We build machine tools, and each one needs its slides and bearings fed with thin oil through one main line.
We want an electric centralized lubrication pump, complete with its oil tank, to hang on the machine.

1. Deliver at least 0.45 L/min of mineral oil, 32 to 68 cSt at working temperature, at the 2.0 MPa that our metering units need. They must never see more than 2.5 MPa.
2. After each run the line must fall to 0.15 MPa or less, so that the metering units recharge, yet stay full of oil.
3. Our contactor runs the pump for at most 2 minutes in 5, from 380 V, 50 Hz, three-phase. We give no other control signal.
4. Carry at least 6.5 L of usable oil, with the level visible from the front. Warn our 24 V control while at least 1 L can still be pumped.
5. Hang on a vertical face by four M8 bolts, 372 mm apart across and 122 mm apart in height. Stay within 430 mm wide, 210 mm deep and 360 mm high.
6. Weigh 9 kg at most when dry.
7. The outlet takes our 6 mm tube in an M10x1 port. Our supply cable has four cores and is 6.4 mm thick; the signal cable has two and is 5 mm thick.
8. The hall is at 5 to 40 °C, with coolant splashes. Electrical connections need IP54.
9. The pump must clear itself of air without tools. The operator must be able to read the line pressure, and to fill oil by hand without letting chips in.
10. Parts inside that need washing must be reachable without undoing a pipe or a wire.
11. We need 3,000 a year.

The maker has moulding, sheet-metal, turning, milling and assembly shops, and the usual suppliers of castings, forgings, gears, springs, rubber, tube, surface treatment and electrical parts.

## Design

## What the line asks of the pump

At 2.0 MPa and about 0.5 L/min the oil takes 2.0 MPa × 0.52 L/min ÷ 60 = 17 W. That is little power, so the effort goes into pressure limits, air and what happens at each stop. There are three load cases:

- **Running:** 2.0 MPa in every delivery passage, with a relief valve that opens below 2.5 MPa.
- **Stopped:** the line must fall below 0.15 MPa by itself.
- **Hanging:** about 7.5 kg of unit and 8 kg of oil, so allow 16 kg, or 157 N.

## Main choices

| Choice | Alternative | Why it loses |
|---|---|---|
| Pump inside the tank, motor above | Both beside the tank | The tank needs an opening below oil level or a suction pipe over its rim, and every leak at the shaft or a joint drips onto the machine. Here leaks fall back into the tank. |
| Gear pump at motor speed | Piston pump at 100 rpm | 5 mL a stroke means 18 mm bore × 20 mm and 254 mm² × 2.0 MPa = 510 N, plus a 27:1 reduction. |
| Moulded clear tank | Steel tank with sight glass | In 1.5 mm sheet it weighs about 3.0 kg against 1.1 kg, which takes the unit past 9 kg. Thinner sheet would pass, but still needs a sealed glass. |
| Spool that vents the line | Solenoid valve on the motor supply | It works, but adds a coil and wiring in the oil space. |

## A tank between the bolts

The bolts stand 186 mm either side of centre. A socket beside the tank needs about 10 mm, so the tank is 352 mm wide; it is 172 mm deep. Between the marks at 33 and 179 mm lies 340 × 160 × 146 mm = 7.9 L. The recesses and the pump take about 0.4 L, which leaves about 7.5 L.

Everything hangs from a 3 mm steel lid with its rear edge bent down as the hanging flange. At the bend the stress is 157 N × 92 mm ÷ (360 × 3² ÷ 6) = 27 MPa. The flange has two openings; if the 2 × 73 mm outside them carried the whole moment, they would see 66 MPa, still far below the steel's yield of 235 MPa. Six screws hold the tank up against the lid. Pump, pipes and wiring stay on the lid, so the tank drops away for washing. Full, it weighs 1.1 + 8 = about 9 kg and would fall as the last screw comes out. So the lid has a hook bent down at each end, under a lug on the tank. Each carries 44 N: 44 N × 8 mm ÷ (3 × 5² ÷ 6) = 28 MPa in the hook, and 44 N × 8.5 mm ÷ (12 × 5² ÷ 6) = 7.5 MPa in the lug. The screws let the tank down 4 mm onto the hooks. Both hands then lift it over their tips, draw it 18 mm forward and lower it.

The screws clamp the lid onto the heads of brass inserts that stand 1.1 mm above the rim. The 1.5 mm gasket is therefore squeezed by 27%, however hard the screws are tightened.

## Gears and their drive

Two 12-tooth gears of module 0.8, 4.57 mm wide, move about 0.245 mL a turn. At 2700 rpm that is 0.66 L/min before leakage. With 32 cSt oil about 0.52 L/min should remain.

Leakage depends on the clearances. The gears run in a plate 4.6 mm thick, which gives 0.03 mm of side play in all, and 0.04 mm at the tips. Iron discs with ground faces hold these figures. Oil pressure pushes each gear sideways with 2.0 MPa × 11.9 × 4.57 mm = 109 N, shared by two plain bearings.

The motor gives 90 W at this duty: 90 ÷ (2π × 45) = 0.32 N m. The pump's ideal torque is 0.245 mL × 2.0 MPa ÷ 2π = 0.08 N m, about 0.1 N m with friction.

An acetal coupling 89.6 mm long joins the shafts by two crossed slots. Over 35 K it grows by about 0.34 mm. With 1.5 mm of end play at the motor's tang, the motor cannot press the drive gear onto its end cover.

## Pressure up, pressure down

**Relief.** A spring of 4.24 N/mm, compressed by 3.64 mm, holds a ball on a 3 mm seat: 15.4 N ÷ 7.07 mm² = 2.2 MPa. Turned in to the end of its thread, the screw would give 3.4 MPa, so a steel cap is bonded over screw and locknut once the valve is set.

**Unloading.** The check ball sits on an 8 mm spool instead of a fixed seat. While the pump runs, its pressure and a spring hold the spool over a 1.5 mm hole to the tank. When it stops, the line pushes the spool back and vents. The land covers the hole again at 1.25 mm of travel, where the spring gives 5.1 N: 5.1 ÷ 50.3 mm² = 0.10 MPa.

**Air.** At the top of the gallery a light spring holds a ball 1.4 mm off its seat. Air passes it; oil drags it shut. It reopens when the pressure falls to 0.35 N ÷ 7.07 mm² = 0.05 MPa.

## Last litre and first chips

The float's lower stop is at 45 mm, and a 6 g float sinks about 16 mm into the oil. It signals at about 61 mm, 28 mm above the low mark: 338 × 158 × 28 mm = 1.5 L, less about 0.1 L for the pump. The suction strainer's floor lies 6 mm under that mark. A 40-mesh basket in the filler neck catches chips above about 0.4 mm.

## Pieces and processes

At 3,000 a year moulds pay for the housings, while small valve parts stay on bar lathes.

| Pieces | Material | Process and what it asks |
|---|---|---|
| Tank | Clear PC | Injection moulded; 3.5 mm wall, 1.5° draft |
| Lid | Steel S235 | Laser cut, bent, powder coated; tapped holes masked |
| Terminal box, panel, top, motor cover | ABS V0 | Injection moulded; slides for side openings |
| Filler neck; cap | PA6; PP | Injection moulded; splits for the outer thread, unscrewing core for the inner |
| Filler basket, suction strainer | PA6 | Moulded over stainless mesh |
| Tank gasket; box gaskets; label | NBR; NBR foam; PET | Die cut |
| Bell housing | Aluminium A380 | Pressure die cast; both registers bored together |
| Pump carrier | Aluminium A356 | Gravity die cast for dense walls round the 2 MPa gallery; then machined |
| Pump body, chamber plate, end cover | Cast iron | Turned, bored, reamed, ground; the plate's slots milled; bores and dowel holes in one set-up |
| Gears | 16MnCr5 | Turned, hobbed, case-hardened, ground; undercuts beside the teeth |
| Coupling | Acetal | Turned; slots milled |
| Relief body, relief cap, spool | 11SMnPb30 | Turned from bar |
| Check union, bleed body, adaptors | Brass C360 | Turned from hexagon bar |
| Tubes | Copper | Cut, and two of the three bent; straight ends so that nuts slide back |
| Springs | Spring steel | Coiled |

Motor, gauge, float switch, lamp, glands, fused terminals, seals, ferrules, tee and fasteners are bought.

## Building from the lid

1. Build the gear pump on its two dowels. They are not opposite each other, so it goes onto the carrier one way only. Then press the shaft seal in and fit the strainer's O-ring.
2. Join bell housing, carrier and pump. Add strainer, valves, loose pipework and coupling.
3. Fit the gauge and both adaptors to the lid. Hang the pump there with two M3 screws, so it stays there when the motor is off. Lower the motor into the coupling's funnel and tighten the tube nuts.
4. Fit float switch, filler neck and terminal box; wire through the open front, then cement the panel in and connect its lamp from above.
5. Close the covers, so that no live terminal is open. Run in oil, then set and lock the relief valve. Wipe its end free of oil and bond the cap on with retaining compound.
6. Hang the tank on the lid's hooks and draw it up with its six screws. Fit basket and filler cap.

## Check against the brief

| Target | Verdict |
|---|---|
| 0.45 L/min at 2.0 MPa | To be tested; about 0.52 expected with the thinnest oil |
| Never above 2.5 MPa | Not yet shown: opens at 2.2 MPa, and the bonded cap keeps the screw from being turned in to 3.4 MPa, but the rise at full flow with cold oil must be worked out and measured |
| Line at 0.15 MPa or less, and full | 0.10 MPa by calculation; holding over long stops to be tested |
| 2 minutes in 5, 380 V, no other signal | Met; motor rated for 40% duty |
| 6.5 L usable, level visible | Met, about 7.5 L; scale on the clear front |
| Warning with 1 L left | Met, about 1.4 L |
| Four M8 on 372 × 122 mm | Met |
| 430 × 210 × 360 mm | Met: 390 × 185 × 320 mm |
| 9 kg dry | About 7.5 kg estimated; to be weighed |
| Outlet and cables | Met: M10x1 port, M16 and M20 glands |
| 5 to 40 °C | Coupling growth met, 0.34 of 1.5 mm; cold start, and the motor's heat under its cover at 40 °C, to be tested |
| Coolant splashes | Open: the buyer must name the coolant, and the PC tank with its inserts and the ABS covers be tested in it and in the oil; if the tank cracks, it needs another clear plastic |
| IP54 connections | To be tested |
| Clears its own air | To be tested |
| Pressure readable, clean filling | Pressure met: 40 mm gauge on the line. Filling missed for chips under 0.4 mm: the basket needs a finer mesh, such as the strainer's 100 mesh |
| Washing without undoing pipes or wires | Met where the tank has room to drop: basket and tank come away, then the strainer on its two screws |
| 3,000 a year | The processes suit 250 a month; shop capacity is to be worked out, and a grinder found for the iron discs |

Still open, or fixed by the design:

- With two phases swapped the pump delivers nothing; rotation must be checked at installation.
- The tank needs about 170 mm of free height below it to clear the pump. The buyer must be asked whether the machine leaves it.
- Beside the two middle inserts the gasket has only about 0.8 mm of land. The oil stands 12 mm lower and without pressure, but coolant from outside is to be tested; if it seeps in, the bosses there must grow inward.
- Once capped, the relief valve can't be reset; it is replaced whole.

design.py (build123d, millimetres) builds the pieces and their assembly, and ends with product, the parts list, where each made piece names the folder of its shop programs. Its other words: bodies: what moves as one, the first standing still; joins: how the copies of a body hold; joints: a tree, each at 0 in the pose drawn; after: joints that move first; holds_by: the pair that keeps a setting, or hand, or load; stops: copies that meet at the end of a range; couples: gears, screws, belts and cables; springs: their two ends; order: each copy with the way it comes from, and how far; show: about six seconds of the product at work; comes_out: pulls right out; yearly: how many are made in a year; spec: the ratings, loads, sizes and flows of such a product; harnesses: wires and cables with their ends, holds and runs, cut to length; fills: oil, gas, sand, potting or vacuum in a vessel, not drawn. Part 1 of 2:

FILE: design.py
"""Electric centralized lubrication pump: 9 L, 2.0 MPa, 0.5 L/min."""
from math import acos, atan2, cos, degrees, pi, radians, sin, sqrt, tan

from build123d import *


CUT = Mode.SUBTRACT
WALL, DRAFT, HEX_FACE = 2.5, 0.5, 0.96
LOCK_WASHERS = {3: (3.2, 7, 0.5), 4: (4.1, 7.6, 0.9), 5: (5.1, 9.2, 1.2)}  # drawn as flat rings

# Lid and its hanging flange
LID_W, LID_D, LID_T, LID_Z, LID_BEND = 360, 180, 3, 192, 3
DECK = LID_Z + LID_T
HANGER_Y, HANGER_W, HANGER_Z = 92, 390, (18, 174)
HANGER_HOLES = [(x, z) for x in (-186, 186) for z in (42, 164)]  # for M8, with room for a socket beside the tank
WINDOW_X, WINDOW_W, WINDOW_Z = 73, 98, (35, 132)
HOOK_X, HOOK_Y, HOOK_W, HOOK_L, HOOK_H, HOOK_TOP, HOOK_TIP = (LID_W + LID_T) / 2 + LID_BEND, 8, 12, 30, 5, -10, (3, 1.5)  # they catch the tank when its screws are out
TANK_LUGS, TANK_LUG = [(x, -6) for x in (-180.5, 180.5)], (13, 12, 5)
TANK_SCREWS = [(x, y) for y in (-82.5, 82.5) for x in (-172.5, 0, 172.5)]

# Tank
TANK_W, TANK_D, TANK_WALL, TANK_DRAFT, NOTCH = 352, 172, 3.5, 1.5, 6
GASKET, GASKET_OPENING, GASKET_T, GASKET_GAP = (LID_W - 2, LID_D - 2, 6), (TANK_W - 10, TANK_D - 24, 17), 1.5, 1.1  # 40 Shore
INSERT_D, INSERT_L, INSERT_HEAD = 6.4, 12.7, 8.7  # the lid is clamped on the inserts' heads, which limit the squeeze to 27%
RIM_Z, GASKET_HOLE, LID_HOLE = LID_Z - GASKET_GAP, INSERT_HEAD + 0.5, 6
FOOT_H, FOOT_PITCH, GATE_PAD, FLOOR_RING_AT = 6, (268, 138), 0.6, (-87, 0)
RECESS_TOP, BOSS_Z = 174, 172
RECESSES = [(0, 96, 84), (180, 30, 20)]  # turn about z, width at the floor and at the top
SCALE_X, SCALE_Z, SCALE_HALF, SCALE_GAP, SCALE_TICKS, LEVEL_MARKS = -119, (44, 168), (8, 21), 5.5, 12, (33, 179)
SCALE_R, SCALE_DEPTH = 1, 0.6
LABEL, LABEL_T, LABEL_AT = (80, 55, 3), 0.2, (108, 137)

# Filler
FILLER_AT, NECK_W, NECK_FLANGE, NECK_H, NECK_BORE, NECK_PITCH, NECK_HOLE, NECK_SINK = (-128, -46), 66, 6, 18, 45, 52, 4, 9
CAP_D, CAP_H, CAP_RIBS = 66, 13.5, 36
CAP_THREAD, CAP_LEAD = 60, 3
BASKET_D, BASKET_H, BASKET_WALL, BASKET_WINDOW, MESH_T = 44, 46, 1.8, (-40, -8), 0.3  # both meshes are woven but drawn as closed sheets

# Terminal box and motor cover
PLINTH_H, LEDGE = 24, 1.3
BOX_AT, BOX_W, BOX_D, BOX_H, BOX_WALL = (10.5, 7), 85, 80, 99, 2
POSTS = [(x, y) for x in (-35, 35) for y in (-28, 32.5)]
BOX_PITCH, STRIP_PITCH, POLE_PITCH, STRIP_W, ENTRY_Z = (40, 56), 56, 8, 26, (5, 11)
FUSES, FUSE_L, FUSE_W, FUSE_IN = [(0, (k + 0.5) * POLE_PITCH, 17) for k in range(3)], 23, 6.4, 13
PANEL_W, PANEL_H, PANEL_T, TONGUE = 73, BOX_H - PLINTH_H, 3, (3, 4.5)
TOP_RIM, LAMP_Z, GLAND_Z, ENTRY_AT_Z = 2, 60, 82, 41
FOAM_T, FOAM_GAP, COLLAR_D = 1.5, 1, 6  # closed-cell NBR foam under the box and under its top, squeezed by a third
PUMP_AT, COVER_W, COVER_H = (101, 14), 95, 125
LOUVRES, LOUVRE_PITCH, LOUVRE_Z = 8, 9, 67
LUGS, LUG_W, LUG_T = [(-30, 53.5), (30, 53.5), (53.5, 0)], 14, 4.5
LEAD_Y, LEAD_Z, LEAD_WAY, GROMMET_D, CABLE_D = PUMP_AT[1] - BOX_AT[1], 12, 20, 10, 6.4
EARTH_AT, EARTH_STACK, RING_T = (32, -10), (0.8, 3.2), 0.8  # a washer and a nut under the ring terminal, and again over it

# Motor: two-pole, 60 W without end and 90 W when it runs 2 minutes in 5; the pump takes 30 W
# 80 mm square flange: spigot 73, four holes on 94, shaft 8 x 32 ordered with a chamfered tang
MOTOR_W, MOTOR_H, MOTOR_EAR, MOTOR_SPIGOT, MOTOR_PCD, MOTOR_SHAFT, MOTOR_REACH = 80, 108, 8, 73, 94, 8, 32

# Pump column, from the lid down
BELL_H, BELL_RING, BELL_FLOOR, BELL_BOSS, BELL_STOCK = 37, 78, 4, 10, 0.5
BELL_HOLES, BELL_SINK = [(37, 25.5), (-37, -25.5)], (3.4, 7)  # two M3 keep the pump on the lid while the motor is off
CARRIER_H, COLUMN_D, COLUMN_BORE, FOOT_T, HEAD_D, HEAD_T, SPIGOT_H = 72, 24, 15, 8, 56, 6, 3
SPIGOT_D, HEAD_PCD, HEAD_ANGLE, CAST_DRAFT, STOCK = COLUMN_D - 0.05, 45, 60, 1.5, 0.8
LAND_D, LAND_PCD, LAND_T = 32, 66, HEAD_T - 0.5  # flat seats for the screws under the carrier's head
PUMP_D, BODY_T, PLATE_T, END_T, STRAINER_H = 54, 20, 4.6, 18.5, 17
PLUG_D, PLUG_H, GROOVE_D, GROOVE_Z = 49.5, 4, 47.6, (1, 3.2)  # the end cover enters the strainer with an O-ring, so it draws oil to 6 under the low mark
BELL_Z = LID_Z - BELL_H
CARRIER_Z = BELL_Z - CARRIER_H
BODY_Z = CARRIER_Z - BODY_T
PLATE_Z = BODY_Z - PLATE_T
END_Z = PLATE_Z - END_T

# Gear set: 0.25 mL a turn; at 2700 rpm, anticlockwise from above, 0.52 L/min of 32 cSt oil and 0.59 of 68 cSt
MODULE, TEETH, SHIFT, CENTRES, CHAMBER_D = 0.8, 12, 0.45, 10.3, 12
TIP_D, GEAR_W = MODULE * (TEETH + 2 + 2 * SHIFT), PLATE_T - 0.03
BEARING_D, JOURNAL_L, SHAFT_TOP, TANG_D, UNDERCUT_D, UNDERCUT_L = 6, 8, 41.5, 5, 5.4, 1.2
JOURNAL_D = BEARING_D - 0.03
DRIVE_END = [(JOURNAL_D, 25.5), (TANG_D, 27), (TANG_D, SHAFT_TOP - 0.3), (TANG_D - 0.6, SHAFT_TOP)]  # the seal's lip clears the tang and rides up the cone
IDLER_END = [(JOURNAL_D, GEAR_W + JOURNAL_L - 0.3), (JOURNAL_D - 0.6, GEAR_W + JOURNAL_L)]
AXES = [(0, 0), (-CENTRES, 0)]
TRAP_D, TRAP_DEPTH, TRAPS = 3, 1, [(-CENTRES / 2, y) for y in (-2.55, 2.55)]
PUMP_PCD, DOWEL_ANGLES, DOWEL_D, DOWEL_L, DOWEL_IN = 40, (200, 340), 4, 35, 5  # not opposite, so the pump goes on one way only
PORT_Y, PORT_D, INLET_D, STRAINER_SCREWS, STRAINER_TAP = 16, 4, 6, [(0, -9), (0, 9)], 8
SEAL_D, SEAL_T, SEAL_ROOM, DRAIN_D, DRAIN_AT, ORING_SEAT = 16, 5, (14, 6.5), 2, (-3.6, -5.4), (8, 1.2)
COUPLING_D, SLOT_W, SLOT_L, TANG_W, TANG_L = 14, 3, 14, 2.9, 7.5
SOCKETS, SOCKET_L, FUNNEL = (TANG_D + 0.2, MOTOR_SHAFT + 0.2), 7, 2.2
END_PLAY = 1.5  # under the motor's tang, so that the motor never presses the drive gear onto the end cover
COUPLING_Z = PLATE_Z + SHAFT_TOP - SLOT_L
COUPLING_L = DECK - MOTOR_REACH - END_PLAY + SLOT_L - COUPLING_Z

# Valves in the carrier's gallery
VALVE_Z, BLEED_Z, WEEP_Z, LEFT_FACE, RIGHT_FACE = 21, 41, 12, 22, 24
SEAT_D, SEAT_CONE, GALLERY_D, NIPPLE_L, WASHER_T = 3, 0.2, 7, 8, 1  # stud ends M8x1 and M10x1 to DIN 3852 form A
RELIEF_D, RELIEF_AF, RELIEF_HEX, RELIEF_L, RELIEF_SEAT, RELIEF_BALL, SPILL_Z = 18, 19, 6, 30, 6, 6, 8.5
CHECK_SEAT, CHECK_BALL, UNION_L, POCKET_D, POCKET_L, BALL_ROOM = 12, 5, 13, 4.2, 7, (6, 4.5)
SET_SCREW_L, SET_SCREW_OUT, RELIEF_BORE, RELIEF_TAP = 16, 8, 6.8, 10  # the screw runs out of thread at 3.4 MPa, before the spring is solid
RELIEF_CAP_LAP, RELIEF_CAP_WALL, RELIEF_CAP_ROOM = 10, 1.5, 15.6  # bonded on once the valve is set
RELIEF_SPRING = dict(wire=0.8, outer=6, active_coils=7, free_length=15)  # 15.4 N: opens at 2.2 MPa
CHECK_SPRING = dict(wire=0.3, outer=3.9, active_coils=11, free_length=12)  # 0.6 N: opens at 0.09 MPa

# Unloading: the check valve's seat is a spool. When the pump stops, the line pushes it back off a hole to the tank
SPOOL_BORE, SPOOL_NOSE, SPOOL_BACK, SPOOL_EDGE, SPOOL_STROKE, DUMP_D, DUMP_AT = 8, 7.4, 6, 2.5, 3, 1.5, 11.5
SPOOL_D, SPOOL_FRONT, SPOOL_FLOOR = SPOOL_BORE - 0.03, CHECK_SEAT + WASHER_T - NIPPLE_L, CHECK_SEAT + SPOOL_BACK + SPOOL_STROKE
SPOOL_SPRING = dict(wire=0.6, outer=6, active_coils=12, free_length=27)  # 5 N: covers the hole again at 0.1 MPa, and the line stays full

# Self-acting air bleed: air passes the ball, which its spring holds off the seat; oil drags it shut
BLEED_AF, BLEED_HEX, BLEED_NOSE, BLEED_POCKET, BLEED_EXIT, BLEED_BALL, BLEED_GUIDE, BLEED_FLOOR = 11, 8, 17, 7, 2, 5, 5.3, 21
BLEED_SPRING = dict(wire=0.2, outer=2.6, active_coils=9, free_length=9.2)  # 0.35 N when shut: opens again under 0.05 MPa

# Pipework: 4 mm tube in M8x1 double-cone ports; the outlet is M10x1 for 6 mm tube
TUBE_D, TUBE_WALL, TUBE_BEND, TUBE_IN, CONE_AT = 4, 0.5, 8, 12.5, 8.5
TUBE_LEG = 35  # leaves 25 straight, on which a nut slides clear of its port
FITTING_AF, ADAPTOR_HEAD, ADAPTOR_SHANK, OUTLET_PORT, GAUGE_PORT = 14, 11, 17, (6, 1), 9.5
GAUGE_AT, GAUGE_Z, BEZEL_D, BEZEL_OUT = (146, -53), 231, 46, 16
OUTLET_AT, KNEE_AT, TEE_Z, TEE_ARM, OUTLET_RISE = (160, 45), (164, -2), 129, 14.5, 10

# Float switch
FLOAT_AT, FLOAT_Z, FLOAT_D, FLOAT_H, FLOAT_LIFT, STEM_D, STEM_WASHER = (-11, 14), 45, 25, 25, 10, 8, 2


def lean(height, angle=DRAFT):
    return abs(height) * tan(radians(angle))


def circle_of(pcd, count=4, start=45):
    return [(pcd / 2 * cos(radians(start + k * 360 / count)), pcd / 2 * sin(radians(start + k * 360 / count))) for k in range(count)]


def sunk(ball, hole):
    """How far a ball's centre stands off the mouth of a hole that it lies in."""
    return sqrt(ball**2 - hole**2) / 2


def coil_seat(ball, spring):
    """From a valve's seat to the end of the spring on its ball."""
    return sunk(ball, SEAT_D) + sunk(ball, spring["outer"] - 2 * spring["wire"])


RELIEF_SPRING["fitted_length"] = RELIEF_L + SET_SCREW_OUT - SET_SCREW_L - RELIEF_SEAT - coil_seat(RELIEF_BALL, RELIEF_SPRING)
CHECK_SPRING["fitted_length"] = SPOOL_FRONT + POCKET_L - coil_seat(CHECK_BALL, CHECK_SPRING)
SPOOL_SPRING["fitted_length"] = LEFT_FACE + WASHER_T - NIPPLE_L + RIGHT_FACE - CHECK_SEAT - SPOOL_BACK
BLEED_REST = BLEED_FLOOR - sunk(BLEED_BALL, 2 * sunk(PORT_D, 2 * (LEFT_FACE - BLEED_FLOOR)))  # the ball lies across the slit where its guide breaks into the gallery
BLEED_LIFT = BLEED_REST - (BLEED_NOSE - WASHER_T - SEAT_CONE) - sunk(BLEED_BALL, SEAT_D)
BLEED_SPRING["fitted_length"] = BLEED_POCKET - SEAT_CONE + BLEED_LIFT + 2 * sunk(BLEED_BALL, SEAT_D) - coil_seat(BLEED_BALL, BLEED_SPRING)
MOTOR_HOLES, HEAD_HOLES = circle_of(MOTOR_PCD), circle_of(HEAD_PCD, 3, HEAD_ANGLE)
PUMP_HOLES, DOWELS = circle_of(PUMP_PCD), [circle_of(PUMP_PCD, 1, angle)[0] for angle in DOWEL_ANGLES]
MOUTH_W, MOUTH_D = (size - 2 * LEDGE - 2 * lean(BOX_H - PLINTH_H) for size in (BOX_W, BOX_D))
BOX_GASKET = (BOX_W, BOX_D, 2.5), (BOX_W - 8, BOX_D - 8, 2)
TOP_GASKET = (MOUTH_W, MOUTH_D, 1.5), (MOUTH_W - 24, MOUTH_D - 12, 3), COLLAR_D + 0.4, POSTS
TANK_FRONT = Pos(0, lean(RIM_Z, TANK_DRAFT) - TANK_D / 2) * Rot(90 + TANK_DRAFT, 0, 0)
LEFT, RIGHT, FRONT, DOWN = Rot(0, -90, 0), Rot(0, 90, 0), Rot(90, 0, 0), Rot(180, 0, 0)
RELIEF_PORT = Pos(-LEFT_FACE, PORT_Y, VALVE_Z) * LEFT
BLEED_PORT = Pos(-LEFT_FACE, PORT_Y, BLEED_Z) * LEFT
CHECK_PORT = Pos(RIGHT_FACE, PORT_Y, VALVE_Z) * RIGHT
DUMP_PORT = Pos(RIGHT_FACE - DUMP_AT, PORT_Y, VALVE_Z) * FRONT * DOWN

# Tube centre lines, from the middle of the tee
TEE_STOP, ADAPTOR_STOP = TEE_ARM - TUBE_IN, DECK - ADAPTOR_SHANK + TUBE_IN - TEE_Z
UNION_STOP = Vector(*PUMP_AT, CARRIER_Z) + (RIGHT_FACE + WASHER_T + UNION_L - TUBE_IN, PORT_Y, VALVE_Z) - Vector(*GAUGE_AT, TEE_Z)
TO_KNEE, TO_OUTLET = (Vector(at) - Vector(GAUGE_AT) for at in (KNEE_AT, OUTLET_AT))
RISER_PATH = [(0, 0, -TEE_STOP), (0, 0, -TEE_STOP - TUBE_LEG), UNION_STOP + (TUBE_LEG, 0, 0), UNION_STOP]
GAUGE_PATH = [(0, 0, TEE_STOP), (0, 0, ADAPTOR_STOP)]
OUTLET_PATH = [TO_KNEE.normalized() * TEE_STOP, TO_KNEE, TO_OUTLET + (0, 0, OUTLET_RISE), TO_OUTLET + (0, 0, ADAPTOR_STOP)]


# Features: each works on the part that is being built, along z from z0 to z1, narrowing by its taper


def turned(*profile, mode=Mode.ADD):
    with BuildPart() as feature:
        with BuildSketch(Plane.XZ):
            Polygon(*profile, align=None)
        revolve(axis=Axis.Z)
    add(feature.part, mode=mode)


def block(w, d, r, z0, z1, taper=0, mode=Mode.ADD):
    with BuildPart() as feature:
        with BuildSketch():
            RectangleRounded(w, d, r) if r else Rectangle(w, d)
        extrude(amount=abs(z1 - z0))
        if taper:
            draft(feature.faces().sort_by(Axis.Z)[1:-1], Plane.XY, taper)
    add(Pos(0, 0, z0) * Rot(180 * (z1 < z0), 0, 0) * feature.part, mode=mode)


def hexagon(af, z0, z1, mode=Mode.ADD):
    with BuildPart() as feature:
        with BuildSketch(Plane.XY.offset(z0)):
            RegularPolygon(af / 2, 6, major_radius=False)
        extrude(amount=z1 - z0)
    add(feature.part, mode=mode)


def hex_head(af, height):
    """A hexagon on z = 0 with both ends chamfered."""
    hexagon(af, 0, height)
    r, edge = HEX_FACE * af / 2, af / 8
    turned((0, 0), (r, 0), (r + edge, edge / 2), (r + edge, height - edge / 2), (r, height), (0, height), mode=Mode.INTERSECT)


def boss(d, z0, z1, taper=0, mode=Mode.ADD):
    turned((0, z0), (d / 2, z0), (d / 2 - lean(z1 - z0, taper), z1), (0, z1), mode=mode)


def bore(d, z0, z1, taper=0):
    boss(d, z0, z1, taper, CUT)


def drilled(d, z0, z1):
    turned((0, z0), (d / 2, z0), (d / 2, z1), (0, z1 + (0.18 if z1 > z0 else -0.18) * d), mode=CUT)


def nipple(d, length):
    """A thread of pitch 1 under z = 0, with its relief and chamfer."""
    r = d / 2
    turned((0, 0), (r - 0.75, 0), (r - 0.75, -2), (r, -2), (r, 0.75 - length), (r - 0.75, -length), (0, -length))


def tube_port(tube=TUBE_D, deeper=0):
    """A double-cone port under z = 0, after DIN 3854: thread (tube + 4) x 1, 60 degree seat, socket."""
    seat = -CONE_AT - deeper
    bore(tube + 4, 0, seat + 1.5)
    bore(tube + 3, 0, seat)
    bore(tube + 1.8, seat, seat - 2, 30)
    bore(tube + 0.1, 0, -TUBE_IN - deeper)


def valve_seat(room, z0, z1):
    """A chamber whose floor has a 120 degree cone down to the seat at z0."""
    bore(room, z1, z0 + SEAT_CONE)
    bore(SEAT_D, z0, z0 + SEAT_CONE, -60)


def tang(end, way):
    with Locations((0, 0, end - way * TANG_L / 2)), GridLocations(TANG_W + 5, 0, 2, 1):
        Box(5, 10, TANG_L, mode=CUT)


# Tank and lid


def tank_form(wall):
    """The tank's outside, or with a wall the room in it: fluted corners, a recess in front and behind."""
    with BuildPart() as form:
        w, d = TANK_W - 2 * wall, TANK_D - 2 * wall
        block(w, d, 0, RIM_Z, FOOT_H + wall, TANK_DRAFT)
        with GridLocations(w, d, 2, 2):
            block(2 * NOTCH, 2 * NOTCH, 0, RIM_Z, 0, -TANK_DRAFT, CUT)
        for turn, low, high in RECESSES:
            with BuildSketch(Plane(Rot(0, 0, turn) * TANK_FRONT)):
                x0, x1, top = low / 2 + wall, high / 2 + wall, RECESS_TOP + wall
                Polygon((-x0, 0), (x0, 0), (x1, top), (-x1, top), align=None)
            extrude(amount=NOTCH + wall, both=True, mode=CUT)
        upright = [edge for edge in form.edges() if abs((edge % 0).Z) > 0.9]
        hollow = [edge for edge in upright if edge.is_interior]
        fillet(hollow, 4.6 if wall else 2.2)
        fillet([form.edges().sort_by_distance(edge.center())[0] for edge in upright if edge not in hollow], 1.2 if wall else 3.6)
        fillet(form.faces().sort_by(Axis.Z)[0].edges(), 0.7 if wall else 2.5)
    return form.part


def level_scale():
    """Lines of the level scale on the tank's front: two sloping edges, the ticks, and the low and high marks."""
    (z0, z1), (low, high) = SCALE_Z, SCALE_HALF
    rows = [(low + (high - low) * k / (SCALE_TICKS - 1), z0 + (z1 - z0) * k / (SCALE_TICKS - 1)) for k in range(SCALE_TICKS)]
    half = [(rows[0], rows[-1])] + [((SCALE_GAP, z), (x - 0.7, z)) for x, z in rows + [(high, z) for z in LEVEL_MARKS]]
    return [[(SCALE_X + side * x, z) for x, z in line] for side in (-1, 1) for line in half]


def scale_groove(a, b):
    run = Vector(b) - Vector(a)
    with BuildPart() as groove:
        with BuildSketch():
            SlotCenterToCenter(run.length, 2 * SCALE_R)
            split(bisect_by=Plane.XZ)
        revolve(axis=Axis.X)
    return TANK_FRONT * Pos(Vector(a) + run / 2 + (0, 0, SCALE_R - SCALE_DEPTH)) * Rot(0, 0, degrees(atan2(run.Y, run.X))) * groove.part


def make_tank():
    with BuildPart() as tank:
        add(tank_form(0))
        with Locations(*TANK_LUGS):  # the lid's hooks catch these
            block(*TANK_LUG[:2], 0, RIM_Z, RIM_Z - TANK_LUG[2], TANK_DRAFT)
        with Locations(*[(x, y) for x, y in TANK_SCREWS if not x]):
            boss(11.5, RIM_Z, RECESS_TOP + 0.2, 1)
        with Locations(*[(x, y) for x, y in TANK_SCREWS if x]):
            boss(11.5, RIM_Z, BOSS_Z, 1)
        add(tank_form(TANK_WALL), mode=CUT)
        with Locations(*[(x, y) for x, y in TANK_SCREWS if not x]):
            boss(11, RECESS_TOP + 1, RIM_Z, DRAFT)
        with Locations(*TANK_SCREWS):
            bore(INSERT_D, RIM_Z, RIM_Z - INSERT_L - 1.5)
        with GridLocations(*FOOT_PITCH, 2, 2):
            boss(14, FOOT_H, 0, 2)
            bore(9, 0, FOOT_H, 2)
        boss(18, FOOT_H, FOOT_H - GATE_PAD, 45)
        with Locations(FLOOR_RING_AT):
            boss(21, FOOT_H, FOOT_H - GATE_PAD, 30)
            bore(13, FOOT_H - GATE_PAD, FOOT_H, 30)
        add([scale_groove(*line) for line in level_scale()], mode=CUT)
    return tank.part


def flat_seal(thickness, outline, opening, hole=0, places=()):
    with BuildPart() as seal:
        block(*outline, 0, thickness)
        block(*opening, 0, thickness, mode=CUT)
        if places:
            with Locations(*places):
                Hole(hole / 2)
    return seal.part


def make_gasket():
    return flat_seal(GASKET_T, GASKET, GASKET_OPENING, GASKET_HOLE, TANK_SCREWS)


def make_label():
    with BuildPart() as label:
        block(*LABEL, 0, LABEL_T)
    return label.part


def around(centre, offsets):
    return [(centre[0] + x, centre[1] + y) for x, y in offsets]


def corners(w, d):
    return [(x / 2, y / 2) for x in (-w, w) for y in (-d, d)]


NECK_SCREWS, BOX_SCREWS = around(FILLER_AT, corners(NECK_PITCH, NECK_PITCH)), around(BOX_AT, corners(*BOX_PITCH))
COVER_SCREWS, MOTOR_SCREWS, BELL_SCREWS = (around(PUMP_AT, places) for places in (LUGS, MOTOR_HOLES, BELL_HOLES))
LID_TAPS = [*NECK_SCREWS, *BOX_SCREWS, *COVER_SCREWS]  # M3


def make_lid():
    with BuildPart() as lid:
        front, back, foot = -LID_D / 2, HANGER_Y + LID_T, HANGER_Z[1] - LID_Z
        with BuildSketch(Plane.YZ) as section:
            Polygon((front, 0), (HANGER_Y, 0), (HANGER_Y, foot), (back, foot), (back, LID_T), (front, LID_T), align=None)
            fillet(section.vertices().sort_by_distance((HANGER_Y, 0))[0], LID_BEND)
            fillet(section.vertices().sort_by_distance((back, LID_T))[0], LID_BEND + LID_T)
        extrude(amount=LID_W / 2, both=True)
        fillet(lid.edges().filter_by(Axis.Z).group_by(Axis.Y)[0], 7)
        inner, outer, low, end = HOOK_X - LID_T / 2, HOOK_X + LID_T / 2, HOOK_TOP - HOOK_H, HOOK_Y + HOOK_W / 2
        with BuildSketch(Plane.XZ.offset(-HOOK_Y)) as hooks:
            Polygon((-outer, low), (-inner, low), (-inner, 0), (inner, 0), (inner, low), (outer, low), (outer, LID_T), (-outer, LID_T), align=None)
            for side in (-1, 1):
                fillet(hooks.vertices().sort_by_distance((side * inner, 0))[0], LID_BEND)
                fillet(hooks.vertices().sort_by_distance((side * outer, LID_T))[0], LID_BEND + LID_T)
        extrude(amount=HOOK_W / 2, both=True)
        for length, y, top in ((HOOK_L, end - HOOK_L / 2, HOOK_TOP), (HOOK_TIP[0], end - HOOK_L + HOOK_TIP[0] / 2, HOOK_TOP + HOOK_TIP[1])):
            with Locations((-HOOK_X, y), (HOOK_X, y)):
                block(LID_T, length, 0, low, top)
        with BuildSketch(Plane.XZ.offset(-back)), Locations((0, -LID_Z)):
            with Locations((0, sum(HANGER_Z) / 2)):
                RectangleRounded(HANGER_W, HANGER_Z[1] - HANGER_Z[0], 10)
            with Locations((0, sum(WINDOW_Z) / 2)), GridLocations(2 * WINDOW_X, 0, 2, 1):
                RectangleRounded(WINDOW_W, WINDOW_Z[1] - WINDOW_Z[0], 6, mode=CUT)
            with Locations(*HANGER_HOLES):
                Circle(9 / 2, mode=CUT)
        extrude(amount=LID_T)
        for d, places in ((LID_HOLE, TANK_SCREWS + MOTOR_SCREWS), (3, LID_TAPS), (4, [EARTH_AT]), (12.5, [GAUGE_AT, OUTLET_AT]), (10.5, [FLOAT_AT]),
                          (NECK_BORE + 1, [FILLER_AT]), (BELL_RING + 1, [PUMP_AT])):
            with Locations(*places):
                bore(d, 0, LID_T)
        with Locations((0, 0, LID_T)), Locations(*BELL_SCREWS):
            CounterSinkHole(BELL_SINK[0] / 2, BELL_SINK[1] / 2, LID_T, 90)
    return lid.part


# Filler and strainers


def neck_moulding():
    with BuildPart() as neck:
        under = NECK_FLANGE - WALL
        block(NECK_W, NECK_W, 5, 0, NECK_FLANGE, 1)
        fillet(neck.edges().group_by(Axis.Z)[-1], 1)
        block(NECK_W - 4, NECK_W - 4, 3, 0, under, 1, CUT)
        boss(NECK_BORE + 4, under, 0, 1)
        boss(CAP_THREAD, NECK_FLANGE, NECK_H)
        bore(CAP_THREAD - 7, NECK_H, NECK_FLANGE, 1)
        bore(NECK_BORE, 0, NECK_FLANGE, 1)
        with Locations((0, CAP_THREAD / 2)):  # air vent under the cap
            block(3, 10, 0, NECK_H, NECK_H - 1, 1, CUT)
            block(2.5, 4.6, 0, NECK_H, NECK_FLANGE, 1, CUT)
        with Locations(*corners(NECK_PITCH, NECK_PITCH)):
            boss(7.5, under, 0, 1)
            bore(NECK_HOLE - 0.4, 0, NECK_FLANGE, DRAFT)
    return neck.part


def make_filler_neck():
    with BuildPart() as neck:
        add(neck_moulding())
        with Locations((0, 0, NECK_FLANGE)), Locations(*corners(NECK_PITCH, NECK_PITCH)):
            CounterSinkHole(NECK_HOLE / 2, NECK_SINK / 2, counter_sink_angle=90)
    return neck.part


def make_filler_cap():
    with BuildPart() as cap:
        boss(CAP_D, 0, CAP_H, 1)
        fillet(cap.edges().group_by(Axis.Z)[-1], 1.5)
        with PolarLocations(CAP_D / 2 - 0.4, CAP_RIBS):
            block(3, 3.2, 1, 0, CAP_H - 2.5, 1)
        bore(CAP_THREAD, 0, CAP_H - WALL)
    return cap.part


def make_basket_mesh():
    with BuildPart() as mesh:
        low, high = BASKET_WINDOW[0] - 2, BASKET_WINDOW[1] + 2
        r0, r1 = (BASKET_D / 2 - BASKET_WALL - lean(BASKET_WALL - z, 1) for z in (low, high))
        turned((r0, low), (r0 + MESH_T, low), (r1 + MESH_T, high), (r1, high))
    return mesh.part


def make_filler_basket():
    with BuildPart() as basket:
        boss(BASKET_D, 0, -BASKET_H, 1)
        boss(BASKET_D + 8, 0, BASKET_WALL, 1)
        bore(BASKET_D - 2 * BASKET_WALL, BASKET_WALL, BASKET_WALL - BASKET_H, 1)
        with Locations((0, 0, sum(BASKET_WINDOW) / 2)), PolarLocations(0, 2), GridLocations(0, 28, 1, 2), Locations(RIGHT):
            block(BASKET_WINDOW[1] - BASKET_WINDOW[0], 24, 0, BASKET_D / 2, 2, 1, CUT)
        add(make_basket_mesh(), mode=CUT)
    return basket.part


def make_strainer_mesh():
    with BuildPart() as mesh:
        boss(PUMP_D - 6, WALL - MESH_T, WALL)
        with Locations(*STRAINER_SCREWS):
            Hole(4)
    return mesh.part


def make_suction_strainer():
    with BuildPart() as strainer:
        boss(PUMP_D, STRAINER_H, 0, 1)
        fillet(strainer.edges().group_by(Axis.Z)[0], 1)
        bore(PUMP_D - 4, STRAINER_H, WALL, 1)
        bore(PUMP_D - 3, STRAINER_H, STRAINER_H - 1.5, 30)
        with BuildSketch():
            Circle(PUMP_D / 2 - 6)
            Rectangle(11, PUMP_D, mode=CUT)
        extrude(amount=WALL, mode=CUT)
        with Locations(*STRAINER_SCREWS):
            boss(7.5, WALL, STRAINER_H - PLUG_H, DRAFT)
            bore(3.6, STRAINER_H, 0, DRAFT)
        add(make_strainer_mesh(), mode=CUT)
    return strainer.part


# Housings


def cover_lead_way():
    """The cover drops over the motor's cable and its grommet here."""
    with BuildPart() as way, Locations((-COVER_W / 2, 0)):
        block(10, LEAD_WAY, 0, 0, LEAD_WAY, 3)
    return way.part


def grommet_hole():
    with BuildPart() as hole, Locations(Pos(BOX_W / 2, LEAD_Y, LEAD_Z) * LEFT):
        boss(GROMMET_D, -6, 4, DRAFT)
    return hole.part


def gland_holes():
    with BuildPart() as holes:
        for d, z in ((16.4, GLAND_Z), (20.4, ENTRY_AT_Z)):
            with Locations(Pos(-BOX_W / 2, 0, z) * RIGHT):
                boss(d, -6, 6, DRAFT)
    return holes.part


def make_terminal_box():
    with BuildPart() as box:
        under, w, d = PLINTH_H - WALL, MOUTH_W - 2 * BOX_WALL, MOUTH_D - 2 * BOX_WALL
        block(BOX_W, BOX_D, 2.5, FOAM_GAP, PLINTH_H, DRAFT)
        block(BOX_W - 2 * LEDGE, BOX_D - 2 * LEDGE, 2, PLINTH_H, BOX_H, DRAFT)
        block(BOX_W - 2 * WALL, BOX_D - 2 * WALL, 1, 0, under, DRAFT, CUT)
        block(w, d, 1, BOX_H, PLINTH_H, DRAFT, CUT)
        with Locations((0, -d / 2)):  # the panel slides down between the front wall's lips and the front posts, and is cemented tight there
            block(PANEL_W + 0.4 + 2 * lean(BOX_H - PLINTH_H), 12, 0, BOX_H, PLINTH_H, DRAFT, CUT)
        with Locations(*POSTS):
            block(11, 11, 2.5, PLINTH_H, BOX_H, DRAFT)
            bore(7, under, BOX_H - 15, DRAFT)
            bore(2.8, BOX_H, BOX_H - 12, DRAFT)
        with Locations(*corners(*BOX_PITCH)):
            boss(12.3, under, 0, DRAFT)
            bore(8.3, PLINTH_H, LUG_T, DRAFT)
            bore(3.6, 0, LUG_T, DRAFT)
        with GridLocations(0, STRIP_PITCH, 1, 2):
            boss(6.5, under, under - 9, DRAFT)
            bore(2.4, under - 9, PLINTH_H, DRAFT)
        with Locations((24, 0)):  # leads come up here
            block(22, 41, 4, under, PLINTH_H, 1, CUT)
        add([grommet_hole(), gland_holes()], mode=CUT)
    return box.part


def make_front_panel():
    """Its face is z = 0, with y up the box; the tongue on each side tapers like its groove."""
    with BuildPart() as panel:
        for y in (0, PANEL_H):
            x, lip, back = PANEL_W / 2 + lean(y), lean(y) - TONGUE[0], -lean(y) - TONGUE[1]
            half = [(x - 0.1, 0), (x, lip), (x + 1.2, lip), (x + 1.1, back), (x - 2, back), (x - 2.2, -PANEL_T)]
            with BuildSketch(Plane.XZ.offset(-y)):
                Polygon(*half, *[(-u, v) for u, v in reversed(half)], align=None)
        loft(ruled=True)
        with Locations((0, LAMP_Z - PLINTH_H)):
            Hole(10.3 / 2)
    return panel.part


def make_box_top():
    with BuildPart() as top:
        block(MOUTH_W + 3.2, MOUTH_D + 3.2, 2.5, -TOP_RIM, WALL, 1)
        fillet(top.edges().group_by(Axis.Z)[-1], 0.8)
        block(MOUTH_W + 0.5, MOUTH_D + 0.5, 1.2, -TOP_RIM, 0, 1, CUT)
        with Locations(*POSTS):
            boss(COLLAR_D, 0, -FOAM_GAP, 1)
        with Locations((0, 0, WALL)), Locations(*POSTS):
            CounterSinkHole(3.8 / 2, 7 / 2, counter_sink_angle=90)
    return top.part


def make_box_gasket():
    return flat_seal(FOAM_T, *BOX_GASKET)


def make_top_gasket():
    return flat_seal(FOAM_T, *TOP_GASKET)


def cover_form(wall):
    with BuildPart() as form:
        block(COVER_W - 2 * (LEDGE + wall), COVER_W - 2 * (LEDGE + wall), 4.5 - wall, 0, COVER_H - wall, DRAFT)
        fillet(form.edges().group_by(Axis.Z)[-1], 0.6 if wall else 1.5)
        block(COVER_W - 2 * wall, COVER_W - 2 * wall, 4.5 - wall, 0, PLINTH_H - wall, DRAFT)
    return form.part


def make_motor_cover():
    with BuildPart() as cover:
        add(cover_form(0))
        with Locations(*LUGS):
            block(LUG_W, LUG_W, 0.8, 0, LUG_T, 1)
            bore(3.6, LUG_T, 0, DRAFT)
        louvres = [Pos(COVER_W / 2, 0, LOUVRE_Z + (k - (LOUVRES - 1) / 2) * LOUVRE_PITCH) * RIGHT for k in range(LOUVRES)]
        with Locations(*louvres), Locations((-3, 0)):
            block(2, 60, 0, -3, -0.4, 2)
        add(cover_form(WALL), mode=CUT)
        with Locations(*louvres):  # cooling slots under the ribs
            block(3, 58, 1, 0, -6, 1, CUT)
        add(cover_lead_way(), mode=CUT)
    return cover.part


# Pump column


def bell_casting():
    with BuildPart() as bell:
        flange = BELL_H - BELL_FLOOR
        turned((0, -BELL_STOCK), (HEAD_D / 2, -BELL_STOCK), (BELL_RING / 2 - 1, flange), (0, flange))
        block(MOTOR_W + 2, MOTOR_W + 2, 8, BELL_H, flange, 2)
        boss(BELL_RING, BELL_H, BELL_H + LID_T - 0.4, 2)
        with PolarLocations(0, 2), Locations(BELL_HOLES[0]), Locations((-0.5, 3)):
            block(8, 14, 3, flange, BELL_H - BELL_BOSS + 2, 3)
        with Locations(*MOTOR_HOLES):
            boss(11, flange, BELL_H - BELL_BOSS, 3)
            bore(3.7, BELL_H - BELL_BOSS, BELL_H, 2)
        turned((0, BELL_FLOOR), (HEAD_D / 2 - 2, BELL_FLOOR), (MOTOR_SPIGOT / 2 - 0.45, BELL_H), (MOTOR_SPIGOT / 2 - 0.3, BELL_H + LID_T), (0, BELL_H + LID_T), mode=CUT)
        with Locations(*HEAD_HOLES):
            boss(11, BELL_FLOOR, BELL_BOSS, 3)
            bore(3.7, BELL_BOSS, 2, 2)
        bore(COLUMN_D - 0.5, BELL_FLOOR, -BELL_STOCK, 3)
    return bell.part


def make_bell_housing():
    with BuildPart() as bell:
        add(bell_casting())
        split(bisect_by=Plane.XY)
        bore(MOTOR_SPIGOT, BELL_H, BELL_H + LID_T)
        bore(COLUMN_D, 0, BELL_FLOOR)
        with Locations(*MOTOR_HOLES, *HEAD_HOLES):
            Hole(5 / 2)
        with Locations(*BELL_HOLES):
            Hole(3 / 2)
    return bell.part


def cast_disc(d, z0, z1):
    """A flange of the carrier: it thickens toward the parting at x = 0."""
    with BuildPart() as disc:
        r, rise = d / 2 + 0.1, lean(d / 2, CAST_DRAFT)
        with BuildSketch(Plane.XZ):
            Polygon((-r, z0), (0, z0 - rise), (r, z0), (r, z1), (0, z1 + rise), (-r, z1), align=None)
        extrude(amount=d, both=True)
        boss(d, z0 - 1, z1 + 1, mode=Mode.INTERSECT)
    add(disc.part)


def column_core():
    with BuildPart() as core:
        boss(COLUMN_BORE, -2, 2 * CARRIER_H, -1)
    return core.part


def carrier_casting():
    with BuildPart() as carrier:
        cast_disc(PUMP_D, -STOCK, FOOT_T)
        cast_disc(HEAD_D, CARRIER_H - HEAD_T, CARRIER_H + STOCK)
        cast_disc(COLUMN_D + 2 * STOCK, CARRIER_H, CARRIER_H + SPIGOT_H + STOCK)
        boss(COLUMN_D, 1, CARRIER_H)
        with Locations((0, PORT_Y - 4)):
            block(10, 18, 4.95, 1, BLEED_Z)
        with Locations(Pos(0, 0, CARRIER_H / 2) * RIGHT):
            block(CARRIER_H - 6, 5, 0, 0, PUMP_D / 2 - 1, CAST_DRAFT)
        for d, z, right in ((17, VALVE_Z, RIGHT_FACE + STOCK), (14.5, BLEED_Z, 6)):
            with Locations(Pos(0, PORT_Y, z) * RIGHT):
                boss(d, 0, right, CAST_DRAFT)
                boss(d, 0, -LEFT_FACE - STOCK, CAST_DRAFT)
        for port, depth in ((RELIEF_PORT, LEFT_FACE), (CHECK_PORT, SPOOL_FLOOR - 1), (BLEED_PORT, BLEED_NOSE - 1)):
            with Locations(port):
                bore(GALLERY_D - 0.5, STOCK, -depth, 1.5)
        add(column_core(), mode=CUT)
    return carrier.part


def make_pump_carrier():
    with BuildPart() as carrier:
        add(carrier_casting())
        spigot, top = SPIGOT_D / 2, CARRIER_H + SPIGOT_H
        turned((0, 0), (HEAD_D, 0), (HEAD_D, CARRIER_H), (spigot, CARRIER_H), (spigot, top), (0, top), mode=Mode.INTERSECT)
        with Locations(*HEAD_HOLES):
            bore(5.5, CARRIER_H, CARRIER_H - HEAD_T - 1)
        with PolarLocations(LAND_PCD / 2, 3, HEAD_ANGLE):
            bore(LAND_D, CARRIER_H - LAND_T, CARRIER_H - HEAD_T - 1)
        with Locations(*PUMP_HOLES, *DOWELS):
            bore(DOWEL_D, 0, FOOT_T + 1)
        with Locations((0, PORT_Y)):
            drilled(PORT_D, 0, BLEED_Z + 3)
            bore(ORING_SEAT[0], 0, ORING_SEAT[1])
        with Locations(RELIEF_PORT, CHECK_PORT):  # M10x1
            bore(10, 0, -NIPPLE_L)
            bore(9, 0, -NIPPLE_L - 1.5)
        with Locations(BLEED_PORT):  # M8x1
            bore(8, 0, -NIPPLE_L - 1)
            bore(BLEED_GUIDE, 0, -BLEED_FLOOR)
        for port, d, depth in ((RELIEF_PORT, GALLERY_D, LEFT_FACE + 4), (CHECK_PORT, SPOOL_BORE, SPOOL_FLOOR), (BLEED_PORT, GALLERY_D, BLEED_NOSE)):
            with Locations(port):
                bore(20, 0, 1)
                bore(d, 0, -depth)
        with Locations(DUMP_PORT):
            bore(DUMP_D, 0, 10)
        with Locations(Pos(0, 0, WEEP_Z) * LEFT):  # the column drains into the tank
            bore(SEAT_D, 0, COLUMN_D)
    return carrier.part


def pump_disc(thickness):
    boss(PUMP_D, 0, thickness)
    with Locations(*PUMP_HOLES):
        bore(4.5, 0, thickness)


def make_pump_body():
    with BuildPart() as body:
        pump_disc(BODY_T)
        Hole(BEARING_D / 2)
        bore(SEAL_D, BODY_T, BODY_T - SEAL_T)
        bore(SEAL_D + 1, BODY_T, BODY_T - 1.5, 30)
        bore(SEAL_ROOM[0], BODY_T, BODY_T - SEAL_ROOM[1])
        with Locations(AXES[1]):
            bore(BEARING_D, 0, JOURNAL_L + 1)
            drilled(BEARING_D - 0.2, 0, JOURNAL_L + 2)
        with Locations(*DOWELS):
            Hole(DOWEL_D / 2)
        with Locations((0, PORT_Y)):
            Hole(PORT_D / 2)
        with Locations(DRAIN_AT):  # keeps the seal at suction pressure
            Hole(DRAIN_D / 2)
    return body.part


def make_chamber_plate():
    with BuildPart() as plate:
        pump_disc(PLATE_T)
        with BuildSketch():
            with Locations(*AXES):
                Circle(CHAMBER_D / 2)
            with Locations(*DOWELS):
                Circle(DOWEL_D / 2)
            for y in (-PORT_Y, PORT_Y):
                SlotCenterPoint((-CENTRES / 4, y / 2), (0, y), PORT_D)
        extrude(amount=PLATE_T, mode=CUT)
    return plate.part


def make_end_cover():
    with BuildPart() as cover:
        pump_disc(END_T)
        for d, (z0, z1) in ((PLUG_D, (0, PLUG_H)), (GROOVE_D, GROOVE_Z)):
            turned((d / 2, z0), (PUMP_D, z0), (PUMP_D, z1), (d / 2, z1), mode=CUT)
        with Locations(*AXES):  # oil that has passed the bearings goes back to the suction side
            Hole(DRAIN_D / 2)
        for d, depth, places in ((BEARING_D, JOURNAL_L, AXES), (DOWEL_D, DOWEL_IN, DOWELS)):
            with Locations(*places):
                bore(d, END_T, END_T - depth - 1)
                drilled(d - 0.2, END_T, END_T - depth - 2)
        with Locations(*TRAPS):  # oil that is trapped between meshing teeth escapes here
            bore(TRAP_D, END_T, END_T - TRAP_DEPTH)
        with Locations((0, -PORT_Y)):
            Hole(INLET_D / 2)
        with Locations(*STRAINER_SCREWS):  # M3
            bore(3, 0, STRAINER_TAP)
            drilled(2.5, 0, STRAINER_TAP + 2)
    return cover.part


def gear_shaft(end):
    """An involute pinion, cut on its shaft, with a grinding undercut on each side."""
    pressure = radians(20)
    base, tip = MODULE * TEETH / 2 * cos(pressure), TIP_D / 2
    root, half = tip - 2.25 * MODULE, (pi / 2 + 2 * SHIFT * tan(pressure)) / TEETH + tan(pressure) - pressure

    def flank(r, side):
        roll = acos(min(base / r, 1))
        return r * cos(half - tan(roll) + roll), side * r * sin(half - tan(roll) + roll)

    with BuildSketch() as tooth:
        with BuildLine():
            for side in (-1, 1):
                Spline([flank(base + (tip - base) * k / 5, side) for k in range(6)])
                Line((0, 0), flank(base, side))
            ThreePointArc(flank(tip, -1), (tip, 0), flank(tip, 1))
        make_face()
    with BuildPart() as gear:
        with BuildSketch():
            Circle(root)
            with PolarLocations(0, TEETH):
                add(tooth.sketch)
        extrude(amount=GEAR_W)
        r, low, high = JOURNAL_D / 2, -UNDERCUT_L, GEAR_W + UNDERCUT_L
        boss(UNDERCUT_D, low, high)
        turned((0, -JOURNAL_L), (r - 0.3, -JOURNAL_L), (r, 0.3 - JOURNAL_L), (r, low), (0, low))
        turned((0, high), (r, high), *[(d / 2, z) for d, z in end], (0, end[-1][1]))
    return gear.part


def make_drive_gear():
    with BuildPart() as gear:
        add(gear_shaft(DRIVE_END))
        tang(SHAFT_TOP, 1)
    return gear.part


def make_idler_gear():
    with BuildPart() as gear:
        add(gear_shaft(IDLER_END))
        Hole(DRAIN_D / 2)  # drains its upper bearing
    return gear.part


def make_coupling():
    """Crossed slots take the two tangs; a socket with a funnel at each end finds the shaft and centres on it. It runs dry or in oil."""
    with BuildPart() as coupling:
        boss(COUPLING_D, 0, COUPLING_L)
        for socket, end in zip(SOCKETS, (Pos(), Pos(0, 0, COUPLING_L) * DOWN)):
            with Locations(end):
                bore(socket, 0, SOCKET_L)
                bore(socket + 2 * FUNNEL, 0, FUNNEL + 1, 45)
        block(SLOT_W, 2 * COUPLING_D, 0, 0, SLOT_L, mode=CUT)
        block(2 * COUPLING_D, SLOT_W, 0, COUPLING_L, COUPLING_L - SLOT_L, mode=CUT)
    return coupling.part


# Valves and pipework


def make_relief_body():
    with BuildPart() as body:
        hex_head(RELIEF_AF, RELIEF_HEX)
        boss(RELIEF_D, 0, RELIEF_L)
        chamfer(body.edges().group_by(Axis.Z)[-1], 0.75)
        nipple(10, NIPPLE_L)
        Hole(SEAT_D / 2)
        valve_seat(RELIEF_BORE, RELIEF_SEAT, RELIEF_L)
        bore(8, RELIEF_L, RELIEF_L - RELIEF_TAP)  # M8
        with Locations(Pos(0, 0, SPILL_Z) * LEFT):
            bore(PORT_D, 0, RELIEF_D)
    return body.part


def make_relief_cap():
    """Covers the adjusting screw and its locknut; z = 0 is the end of the relief body."""
    with BuildPart() as cap:
        top = SET_SCREW_OUT + 1
        boss(RELIEF_D + 2 * RELIEF_CAP_WALL, -RELIEF_CAP_LAP, top + RELIEF_CAP_WALL)
        bore(RELIEF_D + 0.05, -RELIEF_CAP_LAP, 0)
        bore(RELIEF_CAP_ROOM, -1, top)
    return cap.part


def make_check_union():
    with BuildPart() as union:
        hex_head(FITTING_AF, UNION_L)
        nipple(10, NIPPLE_L)
        Hole(SEAT_D / 2)
        bore(POCKET_D, -NIPPLE_L, POCKET_L - NIPPLE_L)
        drilled(BALL_ROOM[0], -NIPPLE_L, BALL_ROOM[1] - NIPPLE_L)  # oil passes the ball however far it lifts, and the cone leads the spring in
        with Locations((0, 0, UNION_L)):
            tube_port()
    return union.part


def make_unloading_spool():
    """The check ball lies in its cup, on the seat at z = 0; its nose stops on the union."""
    with BuildPart() as spool:
        boss(SPOOL_D, -SPOOL_BACK, SPOOL_EDGE)
        boss(SPOOL_NOSE, SPOOL_EDGE, SPOOL_FRONT)
        Hole(SEAT_D / 2)
        valve_seat(BALL_ROOM[0], 0, SPOOL_FRONT)
    return spool.part


def make_bleed_body():
    with BuildPart() as body:
        hex_head(BLEED_AF, BLEED_HEX)
        nipple(8, NIPPLE_L)
        boss(6.5, -NIPPLE_L, -BLEED_NOSE)
        Hole(BLEED_EXIT / 2)
        bore(SEAT_D, -BLEED_NOSE, BLEED_POCKET - BLEED_NOSE)
        bore(SEAT_D, SEAT_CONE - BLEED_NOSE, -BLEED_NOSE, -60)
    return body.part


def bulkhead():
    """An adaptor through the lid, with a port for the inner tube below."""
    hex_head(FITTING_AF, ADAPTOR_HEAD)
    nipple(12, ADAPTOR_SHANK)
    bore(SEAT_D, -ADAPTOR_SHANK, ADAPTOR_HEAD)
    with Locations(Pos(0, 0, -ADAPTOR_SHANK) * DOWN):
        tube_port()


def make_bulkhead_adaptor():
    with BuildPart() as adaptor:
        bulkhead()
        with Locations((0, 0, ADAPTOR_HEAD)):
            tube_port(*OUTLET_PORT)
    return adaptor.part


def make_gauge_adaptor():
    """The gauge is tightened on the flat floor first; the adaptor then turns in the lid until the dial faces front."""
    with BuildPart() as adaptor:
        bulkhead()
        with Locations((0, 0, ADAPTOR_HEAD)):  # M10x1, after EN 837-1
            bore(10, 0, 1.5 - GAUGE_PORT)
            bore(9, 0, -GAUGE_PORT)
    return adaptor.part


def tube(path):
    with BuildPart() as pipe:
        with BuildLine() as line:
            FilletPolyline(*path, radius=TUBE_BEND) if len(path) > 2 else Line(*path)
        with BuildSketch(Plane(path[0], z_dir=Vector(path[1]) - Vector(path[0]))):
            Circle(TUBE_D / 2)
            Circle(TUBE_D / 2 - TUBE_WALL, mode=CUT)
        sweep(path=line.wire())
    return pipe.part


def make_riser_tube():
    return tube(RISER_PATH)


def make_gauge_tube():
    return tube(GAUGE_PATH)


def make_outlet_tube():
    return tube(OUTLET_PATH)


def ring(inner, outer, height):
    with BuildPart() as part:
        boss(outer, 0, height)
        Hole(inner / 2)
    return part.part


def coil(spring):
    return ring(spring["outer"] - 2 * spring["wire"], spring["outer"], spring["fitted_length"])  # an open coil drawn as a tube


def make_relief_spring():
    return coil(RELIEF_SPRING)


def make_check_spring():
    return coil(CHECK_SPRING)


def make_spool_spring():
    return coil(SPOOL_SPRING)


def make_bleed_spring():
    return coil(BLEED_SPRING)


# Bought parts


def shank(d, length):
    turned((0, 0), (d / 2, 0), (d / 2, 0.12 * d - length), (0.38 * d, -length), (0, -length))


def cross_recess(d, top):
    with PolarLocations(0, 2, angular_range=180):
        block(d, d / 4, 0, top, top - 0.4 * d, 10, CUT)


def pan_screw(d, length, head, height):
    with BuildPart() as screw:
        boss(head, 0, height)
        fillet(screw.edges().group_by(Axis.Z)[-1], 0.55 * height)
        shank(d, length)
        cross_recess(d, height)
    return screw.part


def cap_screw(d, length):
    with BuildPart() as screw:
        boss(1.5 * d + 1, 0, d)
        shank(d, length)
        hexagon(d - 1, d, 0.45 * d, CUT)
    return screw.part


def sunk_screw(d, length, head):
    with BuildPart() as screw:
        boss(head, 0, (d - head) / 2, 45)
        shank(d, length)
        hexagon(2, 0, -1.7, CUT)
    return screw.part


def make_set_screw():
    with BuildPart() as screw:
        boss(8, 0, -SET_SCREW_L)
        chamfer(screw.edges().group_by(Axis.Z)[0], 0.6)
        hexagon(4, 0, -6, CUT)
    return screw.part


def nut(d, af, height):
    with BuildPart() as part:
        hex_head(af, height)
        Hole(d / 2)
    return part.part


def make_ferrule():
    """DIN 3862 double-cone ring; z = 0 is the mouth of its port."""
    with BuildPart() as ferrule:
        with Locations((0, 0, -CONE_AT)):
            boss(TUBE_D + 1.8, 0, -1.3, 30)
            boss(TUBE_D + 1.8, 0, 2)
            boss(TUBE_D + 1.8, 2, 3.3, 30)
        bore(TUBE_D, 0, -TUBE_IN)
    return ferrule.part


def make_tube_nut():
    """DIN 3871 clamping screw M8x1; z = 0 is the mouth of its port."""
    with BuildPart() as part:
        boss(8, 2 - CONE_AT, 1.5)
        hexagon(8.1, 1.5, 5.5)
        bore(TUBE_D + 1.8, 2 - CONE_AT, 4 - CONE_AT, 30)
        bore(TUBE_D + 0.1, -CONE_AT, 6)
    return part.part


TEE_PORTS = [way * Pos(0, 0, TEE_ARM) for way in (DOWN, Rot(), RIGHT)]


def make_tee():
    with BuildPart() as tee:
        with Locations(*TEE_PORTS):
            block(12, 12, 0, 0, -TEE_ARM)
        with Locations(*TEE_PORTS):
            tube_port()
        Hole(SEAT_D / 2)
        with Locations(RIGHT):
            bore(SEAT_D - 0.1, 0, TEE_ARM)
    return tee.part


def make_insert():
    """Drawn at the size of its hole; the two knurled bands are 7.1 across and melt into the wall"""
    with BuildPart() as insert:
        boss(INSERT_HEAD, 0, GASKET_GAP)
        boss(INSERT_D - 0.4, 0, -INSERT_L)
        with Locations((0, 0, 0), (0, 0, 5 - INSERT_L)):
            boss(INSERT_D, 0, -5)
        Hole(5 / 2)
    return insert.part


def make_shaft_seal():
    with BuildPart() as seal:
        r, lip = SEAL_D / 2, JOURNAL_D / 2 - 0.15
        turned((r, 0), (r, SEAL_T), (lip + 1, SEAL_T), (lip, 1.5), (lip, 1), (lip + 1.5, 1), (lip + 2, 3.5), (r - 1.5, 3.5), (r - 1.5, 0))
    return seal.part


def make_motor():
    with BuildPart() as motor:
        boss(MOTOR_W - 2, 0, MOTOR_H)
        fillet(motor.edges().group_by(Axis.Z)[-1], 5)
        block(MOTOR_W, MOTOR_W, 7, 0, MOTOR_EAR)
        boss(MOTOR_SPIGOT - 0.04, 0, -2)
        bore(MOTOR_SHAFT + 0.06, -2, 40)
        with Locations(*MOTOR_HOLES):
            Hole(5.5 / 2)
    return motor.part


def make_motor_shaft():
    with BuildPart() as shaft:
        boss(MOTOR_SHAFT, -MOTOR_REACH, 39.9)
        tang(-MOTOR_REACH, -1)
        chamfer(shaft.edges().group_by(Axis.Z)[0], 1)
    return shaft.part

def make_gauge_case():
    """The gauge faces +z; its stem lies along -y."""
    with BuildPart() as case:
        boss(BEZEL_D, BEZEL_OUT - 7, BEZEL_OUT)
        boss(BEZEL_D - 5, -8, BEZEL_OUT - 7)
        fillet(case.edges().group_by(Axis.Z)[-1] + case.edges().group_by(Axis.Z)[0], 2)
        bore(BEZEL_D - 8, BEZEL_OUT, BEZEL_OUT - 7)
    return case.part


def make_gauge_stem():
    with BuildPart() as stem:
        mouth = GAUGE_Z - DECK - ADAPTOR_HEAD
        with Locations(FRONT):
            block(11, 11, 1, BEZEL_D / 2 - 5, mouth - 1)
            boss(10, mouth - 1, mouth + 7)  # M10x1
            boss(8.7, mouth + 7, mouth + GAUGE_PORT - WASHER_T)
            bore(2, mouth - 2, mouth + GAUGE_PORT)
        bore(BEZEL_D - 5, -8, 8)
    return stem.part
